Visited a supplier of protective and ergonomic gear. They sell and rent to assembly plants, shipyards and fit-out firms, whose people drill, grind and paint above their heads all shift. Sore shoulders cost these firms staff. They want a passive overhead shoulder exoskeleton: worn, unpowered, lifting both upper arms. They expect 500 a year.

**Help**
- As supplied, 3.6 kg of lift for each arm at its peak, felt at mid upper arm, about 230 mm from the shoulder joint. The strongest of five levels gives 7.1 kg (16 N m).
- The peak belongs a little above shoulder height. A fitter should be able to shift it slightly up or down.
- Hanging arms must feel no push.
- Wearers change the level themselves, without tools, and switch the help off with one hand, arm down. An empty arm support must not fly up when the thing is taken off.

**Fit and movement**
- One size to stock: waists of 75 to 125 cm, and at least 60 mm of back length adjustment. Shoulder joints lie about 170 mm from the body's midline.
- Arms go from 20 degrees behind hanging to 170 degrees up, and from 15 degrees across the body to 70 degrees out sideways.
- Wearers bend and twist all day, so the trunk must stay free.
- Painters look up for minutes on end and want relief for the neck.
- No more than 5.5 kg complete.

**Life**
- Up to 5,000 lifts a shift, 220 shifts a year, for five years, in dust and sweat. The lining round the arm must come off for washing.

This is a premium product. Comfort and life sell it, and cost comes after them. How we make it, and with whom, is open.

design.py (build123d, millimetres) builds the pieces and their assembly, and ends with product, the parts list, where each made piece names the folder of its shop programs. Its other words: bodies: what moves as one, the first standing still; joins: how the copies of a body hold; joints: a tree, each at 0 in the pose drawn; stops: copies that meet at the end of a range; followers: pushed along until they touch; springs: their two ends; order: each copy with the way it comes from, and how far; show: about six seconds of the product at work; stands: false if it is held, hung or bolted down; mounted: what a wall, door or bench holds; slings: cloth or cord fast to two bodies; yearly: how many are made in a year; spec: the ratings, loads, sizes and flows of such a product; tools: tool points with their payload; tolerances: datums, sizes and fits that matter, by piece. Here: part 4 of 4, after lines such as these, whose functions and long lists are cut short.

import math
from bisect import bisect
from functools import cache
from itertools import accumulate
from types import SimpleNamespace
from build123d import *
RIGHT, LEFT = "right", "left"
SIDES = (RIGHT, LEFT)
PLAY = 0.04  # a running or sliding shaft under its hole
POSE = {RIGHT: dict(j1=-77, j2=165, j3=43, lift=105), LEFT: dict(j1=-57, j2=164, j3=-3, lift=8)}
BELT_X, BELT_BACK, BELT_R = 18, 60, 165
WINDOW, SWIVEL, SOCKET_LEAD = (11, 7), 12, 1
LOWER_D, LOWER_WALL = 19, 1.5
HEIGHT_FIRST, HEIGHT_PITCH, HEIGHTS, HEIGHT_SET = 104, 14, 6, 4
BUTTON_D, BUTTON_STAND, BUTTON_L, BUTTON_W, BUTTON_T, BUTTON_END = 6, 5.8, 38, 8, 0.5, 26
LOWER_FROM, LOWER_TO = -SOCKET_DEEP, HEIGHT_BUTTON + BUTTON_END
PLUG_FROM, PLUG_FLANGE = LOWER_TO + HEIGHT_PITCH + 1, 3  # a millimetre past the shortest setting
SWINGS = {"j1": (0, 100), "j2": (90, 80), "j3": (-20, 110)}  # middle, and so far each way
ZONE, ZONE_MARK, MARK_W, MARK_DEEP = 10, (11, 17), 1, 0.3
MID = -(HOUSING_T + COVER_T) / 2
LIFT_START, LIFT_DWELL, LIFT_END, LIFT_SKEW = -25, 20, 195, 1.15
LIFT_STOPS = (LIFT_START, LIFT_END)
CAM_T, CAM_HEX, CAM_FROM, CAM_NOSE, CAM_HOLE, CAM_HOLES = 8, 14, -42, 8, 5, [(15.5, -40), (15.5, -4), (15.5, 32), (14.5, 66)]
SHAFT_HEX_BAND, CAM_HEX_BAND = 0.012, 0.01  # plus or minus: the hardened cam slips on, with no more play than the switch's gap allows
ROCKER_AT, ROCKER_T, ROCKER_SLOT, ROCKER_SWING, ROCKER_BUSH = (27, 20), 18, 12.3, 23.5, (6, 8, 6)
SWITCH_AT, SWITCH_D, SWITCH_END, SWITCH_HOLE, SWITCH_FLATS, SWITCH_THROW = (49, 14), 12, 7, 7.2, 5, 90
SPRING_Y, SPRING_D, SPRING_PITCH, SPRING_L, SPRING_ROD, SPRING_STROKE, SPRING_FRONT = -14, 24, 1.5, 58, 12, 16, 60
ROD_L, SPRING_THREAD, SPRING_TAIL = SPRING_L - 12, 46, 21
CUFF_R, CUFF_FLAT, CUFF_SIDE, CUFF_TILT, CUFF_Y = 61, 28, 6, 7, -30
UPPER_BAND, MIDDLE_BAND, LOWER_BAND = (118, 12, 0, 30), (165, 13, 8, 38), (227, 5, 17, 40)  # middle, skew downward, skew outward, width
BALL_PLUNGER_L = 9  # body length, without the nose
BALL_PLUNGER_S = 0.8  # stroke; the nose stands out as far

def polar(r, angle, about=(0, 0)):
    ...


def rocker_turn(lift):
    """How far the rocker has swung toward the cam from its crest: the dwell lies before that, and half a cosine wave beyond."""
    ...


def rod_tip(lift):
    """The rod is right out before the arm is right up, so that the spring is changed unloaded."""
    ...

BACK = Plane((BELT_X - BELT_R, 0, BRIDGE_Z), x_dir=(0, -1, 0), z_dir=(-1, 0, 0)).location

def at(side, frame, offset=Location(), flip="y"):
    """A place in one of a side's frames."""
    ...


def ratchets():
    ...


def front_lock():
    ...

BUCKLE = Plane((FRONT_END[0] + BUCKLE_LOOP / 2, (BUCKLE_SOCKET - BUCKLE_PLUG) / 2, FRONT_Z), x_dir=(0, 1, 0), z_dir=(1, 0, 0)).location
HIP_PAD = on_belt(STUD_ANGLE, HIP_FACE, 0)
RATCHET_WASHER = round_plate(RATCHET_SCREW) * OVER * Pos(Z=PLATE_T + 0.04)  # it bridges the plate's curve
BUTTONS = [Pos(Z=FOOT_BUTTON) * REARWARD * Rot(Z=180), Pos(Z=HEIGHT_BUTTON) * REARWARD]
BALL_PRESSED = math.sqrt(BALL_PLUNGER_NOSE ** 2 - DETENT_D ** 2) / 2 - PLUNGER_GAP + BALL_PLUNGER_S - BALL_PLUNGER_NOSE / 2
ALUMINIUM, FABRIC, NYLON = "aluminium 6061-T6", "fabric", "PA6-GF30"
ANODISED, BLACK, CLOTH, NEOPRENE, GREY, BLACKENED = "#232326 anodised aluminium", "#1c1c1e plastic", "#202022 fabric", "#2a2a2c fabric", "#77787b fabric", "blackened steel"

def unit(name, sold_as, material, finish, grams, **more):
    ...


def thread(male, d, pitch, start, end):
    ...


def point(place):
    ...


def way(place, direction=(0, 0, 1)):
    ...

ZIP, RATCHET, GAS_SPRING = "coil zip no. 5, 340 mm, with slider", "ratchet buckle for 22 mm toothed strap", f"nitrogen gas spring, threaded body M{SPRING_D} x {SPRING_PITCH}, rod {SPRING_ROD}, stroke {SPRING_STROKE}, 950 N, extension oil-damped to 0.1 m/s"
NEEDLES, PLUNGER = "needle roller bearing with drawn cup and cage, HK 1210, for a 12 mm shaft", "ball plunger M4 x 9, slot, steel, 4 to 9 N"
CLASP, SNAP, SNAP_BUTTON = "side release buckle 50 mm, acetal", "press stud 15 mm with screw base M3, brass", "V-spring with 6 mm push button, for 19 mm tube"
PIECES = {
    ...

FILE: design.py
    **unit("Belt lock", "ladder lock clip 50 mm, acetal", "acetal (POM)", BLACK, 4),
    **unit("Chest lock", "ladder lock clip 20 mm, acetal", "acetal (POM)", BLACK, 3),
    **unit("Buckle socket", CLASP, "acetal (POM)", BLACK, 12.2),
    **unit("Buckle plug", CLASP, "acetal (POM)", BLACK, 10.8),
    **unit("Snap hook", "swivel bolt snap clip for 20 mm webbing", "zinc", "nickel", 16),
    **unit("Button spring", SNAP_BUTTON, "spring steel", "zinc steel", 2.3, flexible=True),
    **unit("Button", SNAP_BUTTON, "steel", "nickel", 1.4),
    **unit("Cross pin", "slotted spring pin ISO 8752 4 x 24, heavy duty, 11.24 kN", "spring steel", "oiled spring steel", 1.4),
    **unit("Right link sleeve zip", ZIP, FABRIC, "#0e0e0f plastic", 8),
    **unit("Left link sleeve zip", ZIP, FABRIC, "#0e0e0f plastic", 8),
    **unit("Zip slider", ZIP, "zinc", "#1a1a1c paint", 2.5),
    **unit("Snap base", SNAP, "brass", BLACKENED, 2, threads=[thread(True, 3, 0.5, (0, 0, 0), (0, 0, -3.8))]),
    **unit("Snap cap", SNAP, "brass", "#1a1a1c paint", 1.4),
    **unit("Rocker bush", "wrapped composite bush 6 x 8 x 6", "mild steel strip with sintered bronze and PTFE lining", "tin-plated steel", 1),
    **unit("Needle cup", NEEDLES, "case-hardened sheet steel", "bright steel", 2.53),
    **unit("Needle cage", NEEDLES, "bearing steel 100Cr6 needles in a steel cage", "bright steel", 2.07),
    **unit("Plunger body", PLUNGER, "mild steel", BLACKENED, 0.67, threads=[thread(True, 4, 0.7, (0, 0, -BALL_PLUNGER_L), (0, 0, 0))]),
    **unit("Plunger ball", PLUNGER, "hardened steel", "hardened steel", 0.06),
    **unit("Gas spring body", GAS_SPRING, "steel", BLACKENED, 105, threads=[thread(True, SPRING_D, SPRING_PITCH, (0, 0, 0), (0, 0, SPRING_THREAD))]),
    **unit("Gas spring rod", GAS_SPRING, "hardened steel", "chrome", 35),
}
PER_SIDE = {"Bridge insert": 4, "Bridge screw": 4, "Ratchet base": 2, "Ratchet lever": 2, "Ratchet washer": 2, "Ratchet screw": 2, "Stud screw": 2, "Stud sleeve": 2, "Stud patch": 2, "Button spring": 2, "Button": 2, "Plug screw": 2, "Back plate screw": 2,
            "Pivot pin": 2, "Thrust collar": 3, "Needle cup": 6, "Needle cage": 6, "Pivot spacer": 2, "Pivot washer": 3, "Pivot screw": 3, "Clamp screw": 2, "Retainer screw": 3, "Case screw": 4, "Rocker bush": 2,
            "Nose screw": 4, "Cuff screw": 4, "Strap tab": 3, "toothed strap": 2}


def copies(side, *names):
    """The copies of one side: "Cam" gives all that it has, "Button 2" its second, "housing" the handed one."""
    found = []
    for name in names:
        name, *picks = name.rsplit(" ", 1) if name[-1].isdigit() else [name]
        count = PER_SIDE.get(name, 1)
        numbers = [int(k) for k in picks[0]] if picks else range(1, count + 1)
        if name.startswith("Snap b") or name.startswith("Snap c"):
            found += [f"{name}-{2 * k - 1 + SIDES.index(side)}" for k in numbers]
        else:
            found += [f"{side.title()} {name}-{k}" if name.islower() else f"{name}-{k + count * SIDES.index(side)}" for k in numbers]
    return found


def pivot_parts(k):
    return [f"Pivot pin {k}" if k < 3 else "End pin", f"Thrust collar {k}", f"Needle cage {2 * k - 1}{2 * k}", f"Pivot washer {k}", f"Pivot screw {k}"]


SLEEVE = BACK_PANEL, FRONT_PANEL, SIDE_PANEL, ZIP_PANEL = [f"link sleeve {name}" for name in ("back", "front", "side", "zip")]
CUFF = ["cuff shell", "cuff liner", "liner binding", "upper flap", "upper strap", "middle strap", "lower strap", "Strap tab", "Strap keeper", "Cuff handle"]
BODIES = {
    "lower tube": ["Lower tube", "Button spring"],
    "foot button": ["Button 1"],
    "height button": ["Button 2"],
    "upper tube": ["Upper tube", "Tube plug", "Plug screw", "Back plate", "Back plate screw", "Back pad", *pivot_parts(1), *SLEEVE, "Zip slider"],
    "first link": ["First link", "Needle cup 1234", "Pivot spacer"],
    "second link": ["Riser", "Second link", "Cross pin", *pivot_parts(2), *pivot_parts(3)],
    "end link": ["end link", "Needle cup 56", "End spacer", "Bumper", "Clamp cap", "Zone pin", "Clamp screw", "inner hood", "outer hood", "Snap tab", "Snap base 1", "Snap cap 1"],
    "cam": ["Cam shaft", "Index cap", "Cam", "Cam spacer", "Housing inner ring", "Cover inner ring"],
    "arm": ["housing", "cover", "Housing outer ring", "Cover outer ring", "Bearing retainer", "Retainer screw", "Corner screw", "Dowel", "Case screw", "Rocker pin", "Plunger body", "tether", "Nose plate", "Nose screw",
            "Spring cartridge", "Gas spring body", "Cuff plate", "Cuff pad", "Cuff pad screw", "cuff cradle", "Cuff spacer", "Cuff screw", "Snap base 2", "Snap cap 2", *CUFF],
    "rocker": ["Rocker", "Rocker bush", "Roller pin", "Roller core", "Foot roller pin", "Foot roller core"],
    "roller": ["Roller"],
    "foot roller": ["Foot roller"],
    "spring rod": ["Gas spring rod"],
    "switch": ["Switch shaft", "Switch pin", "Switch lever", "Lever washer", "Lever screw", "Tether screw"],
    "detent": ["Plunger ball"]}
JOINS = [
    *[(f"Bridge insert {k}", "hip plate", "press") for k in range(1, 5)],
    ("Belt backing-1", "hip plate", "glue"), ("Belt backing-1", "Suspender loop", "sew"), ("Lumbar pad-1", "Suspender loop", "glue"),
    *[("hip shell", name, "sew") for name in ("hip stiffener", "Strap guide", "Front webbing", "Stud patch 1", "Stud patch 2")],  # all are stitched through the stiffener
    ("hip stiffener", "hip cushion", "glue"), ("Stud patch 2", "Hook loop", "sew"), ("Front webbing", "Belt tail", "sew"),
    ("Hook loop", "Snap hook", "clamp"),  # the hook is clipped through the loop and hangs loose in it
    ("Snap hook", "Front strap", "linked"), ("Shoulder strap", "Neck rest-1", "sew"),  # sewn round the bar of its lug
    ("Front strap", "Chest lock", "clamp"), ("Chest lock", "Shoulder strap", "clamp"), ("Front webbing", "Belt lock", "clamp"),  # webbing holds in its ladder lock by friction round the bars
    ("Back plate", "Back pad", "glue"),  # hook and loop, which peels off to reach the screws
    ("Zone pin", "Clamp cap", "press"), ("Cover inner ring", "Cam shaft", "press"), ("Bumper", "end link", "glue"),
    ("Pivot pin 1", "Tube plug", "press"), ("Pivot pin 2", "Riser", "press"), ("End pin", "Second link", "press"),
    ("Riser", "Second link", "glue"), ("Cross pin", "Second link", "press"), ("Cross pin", "Riser", "press"),  # the spigot slips in, and the pin clocks it before the retaining compound sets
    *[(f"Needle cup {k}", "First link" if k < 5 else "end link", "press") for k in range(1, 7)],
    *[(a, b, "sew") for a in (BACK_PANEL, ZIP_PANEL) for b in (FRONT_PANEL, SIDE_PANEL)], (BACK_PANEL, "inner hood", "sew"), *[(name, "outer hood", "sew") for name in (*SLEEVE[1:], "inner hood", "Snap tab")],
    ("Snap cap 1", "Snap tab", "stake"), ("Snap cap 2", "tether", "stake"),
    ("Index cap", "Cam shaft", "press"), ("Housing inner ring", "Cam shaft", "press"), ("Housing outer ring", "housing", "press"), ("Dowel", "housing", "press"), ("Rocker pin", "housing", "press"),
    *[(name, "Rocker", "press") for name in ("Rocker bush 1", "Rocker bush 2", "Roller pin", "Foot roller pin")], ("Switch pin", "Switch shaft", "press"),
    ("cuff liner", "cuff cradle", "glue"),  # hook and loop, so that the liner comes out for washing
    *[(name, "cuff shell", "sew") for name in ("upper flap", "upper strap", "middle strap", "lower strap", "Cuff handle")], ("liner binding", "cuff liner", "sew"),
    ("upper strap", "upper flap", "sew"),  # each strap is faced with hooks inside its lap and with loops outside, and is drawn shut
    *[(f"Strap tab {k + 1}", f"{name} strap", "sew") for k, name in enumerate(("upper", "middle", "lower"))], ("Strap keeper", "middle strap", "sew"), ("Strap keeper", "lower strap", "sew")]
AXES = {"j3": "third pivot", "j2": "second pivot", "j1": "first pivot", "lift": "lift"}
BESIDE, AHEAD, OPEN = dict(j3=-73, j2=126, j1=32), dict(j3=46, j2=71, j1=43), dict(j3=-30, j2=65, j1=-10, lift=100)
HANGING, WORKING, OVERHEAD = 8, 105, 165


def one(side, name):
    return name if "-" in name else copies(side, name)[0]


def moved(side, angles, but=None):
    return {f"{side} {AXES[key]}": angle - POSE[side][key] for key, angle in angles.items() if key != but}


def both_arms(seconds, **angles):
    return {"move": {**moved(RIGHT, angles), **moved(LEFT, angles)}, "seconds": seconds}


def joints(side):
    pose, hand = POSE[side], 1 if side == RIGHT else -1

    def joint(name, kind, on, moves, frame, travel, axis=(0, 0, 1), offset=Location(), **more):
        place = at(side, frame, offset)
        sign = hand if kind == "hinge" else 1
        return {"name": f"{side} {name}", "type": kind, "on": on if on == "belt" else f"{side} {on}", "moves": f"{side} {moves}", "at": point(place), "axis": [sign * v for v in way(place, axis)],
                **({"range": [round(v, 2) for v in travel]} if travel else {}), **more}

    def pivot(key, on, moves, frame):
        middle, swing = SWINGS[key]
        return joint(AXES[key], "hinge", on, moves, frame, (middle - swing - pose[key], middle + swing - pose[key]), after=moved(side, OPEN, key), holds_by="hand")

    turn, tip = rocker_turn(pose["lift"]), rod_tip(pose["lift"])
    return [
        joint("foot", "hinge", "belt", "lower tube", "foot", (-SWIVEL, SWIVEL), holds_by="load"),  # the links turn it; the tube also pulls out with its button pressed
        joint("height", "slide", "lower tube", "upper tube", "foot", (LOWER_TO - PLUG_FROM, HEIGHT_SET * HEIGHT_PITCH), comes_out=True, after={f"{side} height button": BUTTON_STAND}, holds_by=copies(side, "Button 2", "Upper tube")),
        *[joint(name, "slide", "lower tube", name, "foot", (0, BUTTON_STAND), (0, 0, -1), place, holds_by=copies(side, f"Button {k + 1}", f"Button spring {k + 1}")) for k, (name, place) in enumerate(zip(("foot button", "height button"), BUTTONS))],
        pivot("j1", "upper tube", "first link", "j1"),
        pivot("j2", "first link", "second link", "riser"),
        pivot("j3", "second link", "end link", "j3"),
        joint("zone", "hinge", "end link", "cam", "axis", (-ZONE, ZONE), after=moved(side, {"lift": WORKING}), holds_by=copies(side, "end link", "Cam shaft")),
        joint("lift", "hinge", "cam", "arm", "axis", [end - pose["lift"] for end in LIFT_STOPS], after=moved(side, BESIDE), holds_by=copies(side, "Roller", "Cam")),
        joint("rocker", "hinge", "arm", "rocker", "rocker", (-ROCKER_SWING - turn, -turn)),
        joint("roller", "hinge", "rocker", "roller", "roller", None),
        joint("foot roller", "hinge", "rocker", "foot roller", "foot_roller", None),
        joint("spring", "slide", "arm", "spring rod", "rod", [rod_tip(lift) - tip for lift in (LIFT_END, LIFT_DWELL)]),
        joint("switch", "hinge", "arm", "switch", "switch", (0, SWITCH_THROW), after=moved(side, {**BESIDE, "lift": HANGING}), holds_by=copies(side, "Plunger ball", "Switch shaft")),
        joint("detent", "slide", "arm", "detent", "detent", (-BALL_PRESSED, BALL_PLUNGER_S - BALL_PRESSED), (0, 0, -1))]


def put(names, place, direction=(0, 0, 1), travel=40):
    return {"put": names, "from": way(place, direction), "travel": travel}


def soft(*names):
    return [{"put": [name], "in_place": "threaded"} for name in names]

def tower_order(side):
    def step(names, frame, direction=(0, 0, 1), travel=40):
        x, y, z = direction
        return put(copies(side, *names.split(", ")) if names[0] != "@" else [f"@{side} {names[1:]}"], at(side, frame), (x, y if side == RIGHT else -y, z), travel)

    def group(name, *steps):
        return {"group": f"{side} {name}", "steps": list(steps)}

    def first(name):
        return {"put": copies(side, name)}

    def bearings(k, spacer, direction):
        cups = [step(f"Needle cup {n}, Needle cage {n}", "foot", direction, 50) for n in (2 * k - 1, 2 * k)]
        return [cups[0], step(spacer, "foot", direction, 50), cups[1]]

    def stack(k, link, direction):
        return [step(f"Thrust collar {k}", "foot", up, 50), step(link, "foot", up, 55), step(f"Pivot washer {k}", "foot", direction, 20), step(f"Pivot screw {k}", "foot", direction, 20)]

    up, down, ahead, behind = (0, 0, 1), (0, 0, -1), (1, 0, 0), (-1, 0, 0)
    pressed = [(BUTTON_STAND + LOWER_WALL + 0.3) * v for v in way(at(side, "foot"), ahead)]
    return [
        group("rocker", first("Rocker"), step("Rocker bush 1", "arm", down), step("Rocker bush 2", "arm"), step("Roller, Roller core", "rocker", (0, -1, 0)), step("Roller pin", "arm"),
              step("Foot roller, Foot roller core", "rocker", (0, -1, 0)), step("Foot roller pin", "arm")),
        group("switch", first("Switch shaft"), step("Switch pin", "switch", ahead)),
        group("cartridge", first("Spring cartridge"), step("Gas spring body, Gas spring rod", "arm", behind, 70)),
        group("cuff", first("cuff shell"), step("cuff cradle", "cuff", up, 180), step("Cuff spacer", "arm"), *soft(*copies(side, *CUFF[3:]))),
        group("actuator", first("housing"), step("Housing outer ring, Housing inner ring", "arm", down), step("Bearing retainer", "arm", down), step("Retainer screw", "arm"), step("Dowel", "arm", down),
              step("@switch", "arm", down), step("Plunger body, Plunger ball", "arm", ahead),
              {"put": [f"@{side} rocker"], "path": [[-7.3 * v for v in way(at(side, "arm"), ahead)], [-45 * v for v in way(at(side, "arm"))]]},
              step("Rocker pin", "arm", down), step("Cam shaft", "arm", down, 60), step("Index cap", "arm"), step("Cam", "arm", down), step("Cam spacer", "arm", down),
              step("Cover outer ring, Cover inner ring", "arm", down), step("cover", "arm", down), step("Corner screw", "arm"),
              step("Cuff plate", "arm", down), step("Case screw", "arm", down), step("Nose plate", "arm", ahead, 100), step("Nose screw", "arm", ahead), step("Cuff pad", "arm"), step("Cuff pad screw", "arm"),
              step("Snap base 2", "arm"), step("Switch lever", "arm"), step("Lever washer", "arm"), step("Lever screw", "arm"), *soft(*copies(side, "tether")), step("Tether screw", "arm"), step("Snap cap 2", "arm"),
              step("@cartridge", "arm", ahead, 100), step("@cuff", "arm", down), step("Cuff screw", "arm", down, 12), *soft(*copies(side, *CUFF[1:3]))),
        group("clamp cap", first("Clamp cap"), step("Zone pin", "axis", ahead)),
        group("first link", first("First link"), *bearings(1, "Pivot spacer 1", up), *bearings(2, "Pivot spacer 2", down)),
        group("second link", first("Riser"), step("Pivot pin 2", "foot", down), step("Second link", "foot"), step("Cross pin", "second", (0, 1, 0)), step("End pin", "foot")),
        group("end link", first("end link"), *bearings(3, "End spacer", up), step("Bumper", "end", ahead, 20), step("Snap base 1", "axis")),
        group("tower", first("Upper tube"), step("Tube plug", "foot", up, 70), step("Plug screw", "foot", behind), step("Pivot pin 1", "foot"), *stack(1, "@first link", up), *stack(2, "@second link", down),
              *stack(3, "@end link", up), step("@actuator", "axis", ahead, 60), step("@clamp cap", "axis", ahead, 25),
              {"put": copies(side, "Clamp screw"), "path": [[-28 * v for v in way(at(side, "axis"), ahead)], [30 * v for v in way(at(side, "axis"))]]},
              *soft(*copies(side, *SLEEVE, "inner hood", "outer hood", "Snap tab")), step("Zip slider", "sleeve", down), step("Snap cap 1", "axis"), step("Back plate", "pad"), step("Back plate screw", "pad"), step("Back pad", "pad")),
        step("Lower tube", "foot", up, 60), *[{"put": copies(side, f"Button spring {k}", f"Button {k}"), "path": [pressed, [travel * v for v in way(at(side, "foot"))]]} for k, travel in ((1, 220), (2, 70))],
        {**step("@tower", "foot", up, 110), "aside": {one(side, "Button 2"): [BUTTON_STAND * v for v in way(at(side, "foot"), ahead)]}}]


def belt_order(side):
    hand = 1 if side == RIGHT else -1
    outward = at(side, "belt", ratchets()[0])
    return [
        *[put(copies(side, f"Ratchet base {k}", f"Ratchet lever {k}"), outward) for k in (1, 2)],
        *[put(copies(side, name), at(side, "belt", ratchets()[0] * RATCHET_WASHER)) for name in ("Ratchet washer", "Ratchet screw")],
        {"put": copies(side, "toothed strap"), "turn": {"at": [BELT_X, -hand * BELT_BACK / 2, 0], "axis": [0, 0, hand], "angle": 18}, "from": way(outward), "travel": 30},
        *[put(copies(side, name), at(side, "belt", HIP_PAD), (0, 0, -1)) for name in ("Stud patch", "hip shell", "hip stiffener", "Stud sleeve")], put(copies(side, "Stud screw"), at(side, "belt", HIP_PAD)),
        put(copies(side, "Belt lock"), at(side, "belt", front_lock())), *soft(*copies(side, "Strap guide", "Front webbing", "Belt tail")), put(copies(side, "hip cushion"), at(side, "belt", HIP_PAD), (0, 0, -1))]


def neck_order(side):
    return [put(copies(side, name), Location(), (1, 0, 0)) for name in ("Snap hook", "Chest lock")] + soft(*copies(side, "Hook loop", "Front strap", "Shoulder strap"))


def plate_order(side):
    return [{"group": f"{side} plate", "steps": [{"put": copies(side, "hip plate")}, put(copies(side, "Bridge insert"), BACK, (0, 0, -1))]}, put([f"@{side} plate"], BACK, (0, 0, -1)), put(copies(side, "Bridge screw"), BACK)]


product = {
    "name": "Ekso passive shoulder exoskeleton",
    "yearly": 500,
    "pieces": PIECES,
    "bodies": {"belt": [], **{f"{side} {body}": copies(side, *names) for side in SIDES for body, names in BODIES.items()}},
    "joins": [*[["Belt backing-1", name, "sew"] for name in ("Belt skirt-1", "Flap foot-1")], *[[name, "Lumbar pad-1", "glue"] for name in ("Belt backing-1", "Belt flap-1")],
              ["Belt flap-1", "Flap foot-1", "glue"],  # hook and loop, which opens to the bridge's screws
              ["Front webbing-1", "Buckle socket-1", "clamp"], ["Front webbing-2", "Buckle plug-1", "clamp"],  # the webbing is looped round the buckle's bars
              *[[one(side, a), one(side, b), how] for side in SIDES for a, b, how in JOINS]],
    "joints": [joint for side in SIDES for joint in joints(side)],
    # The gas spring pushes its rod on the rocker's foot roller, and so the other roller on the cam; the plunger has its own spring
    "followers": [{"joint": f"{side} {joint}", "between": copies(side, *between), "toward": -1} for side in SIDES
                  for joint, *between in (("rocker", "Roller", "Cam"), ("spring", "Gas spring rod", "Foot roller"), ("detent", "Plunger ball", "Switch shaft"))],
    "springs": [{"copy": one(side, "Gas spring rod"), "from": [f"{side} arm", point(at(side, "rod", Pos(Z=ROD_L)))], "to": [f"{side} rocker", point(at(side, "rod"))]} for side in SIDES],
    "stops": [{"joint": f"{side} lift", "at": end - POSE[side]["lift"], "between": copies(side, "housing", "Bumper")} for side in SIDES for end in LIFT_STOPS],
    "slings": [[one(side, name), f"{side} {a}", f"{side} {b}"] for side in SIDES for name, a, b in [*((name, "upper tube", "end link") for name in SLEEVE), ("tether", "arm", "switch")]],
    "tools": [{"on": one(side, "cuff liner"), "at": point(at(side, "cuff", Pos(0, -CUFF_R, LOWER_BAND[0]))), "payload_kg": 3.6} for side in SIDES],
    "order": [{"put": ["Belt bridge-1"]}, *plate_order(RIGHT), *plate_order(LEFT), put(["Buckle socket-1", "Buckle plug-1"], BUCKLE), *belt_order(RIGHT), *belt_order(LEFT),
              put(["Belt backing-1"], BACK, (0, 0, -1)), put(["Lumbar pad-1"], BACK, (0, 0, -1)), *soft("Belt skirt-1", "Flap foot-1", "Belt flap-1", "Suspender loop-1", "Suspender loop-2"),
              *tower_order(RIGHT), *tower_order(LEFT), put(["Neck rest-1"], Location(), travel=200), *neck_order(RIGHT), *neck_order(LEFT)],
    "tolerances": {"Cam shaft": {"features": [{"at": [*polar((CAM_HEX - PLAY) / 2, angle), MID], "place": SHAFT_HEX_BAND} for angle in range(0, 360, 60)]},
                   "Cam": {"features": [{"at": [*polar(CAM_HEX / 2, angle), 0], "place": CAM_HEX_BAND} for angle in range(30, 360, 60)]}},
    "show": [both_arms(2, **AHEAD, lift=WORKING), both_arms(1.4, lift=OVERHEAD), {"move": {f"{side} {name}": 0 for side in SIDES for name in AXES.values()}, "seconds": 2.2}],
    "stands": False,
    "mounted": ["Right hip plate-1", "Left hip plate-1"],  # the wearer's hips carry these; his back bears the pads and his neck the neck rest
    "spec": {"grams": 4300,
             "loads": [{"joint": f"{side} lift", "newton_metres": 16} for side in SIDES]}}  # the strongest of the five springs: 7.1 kg at the cuff
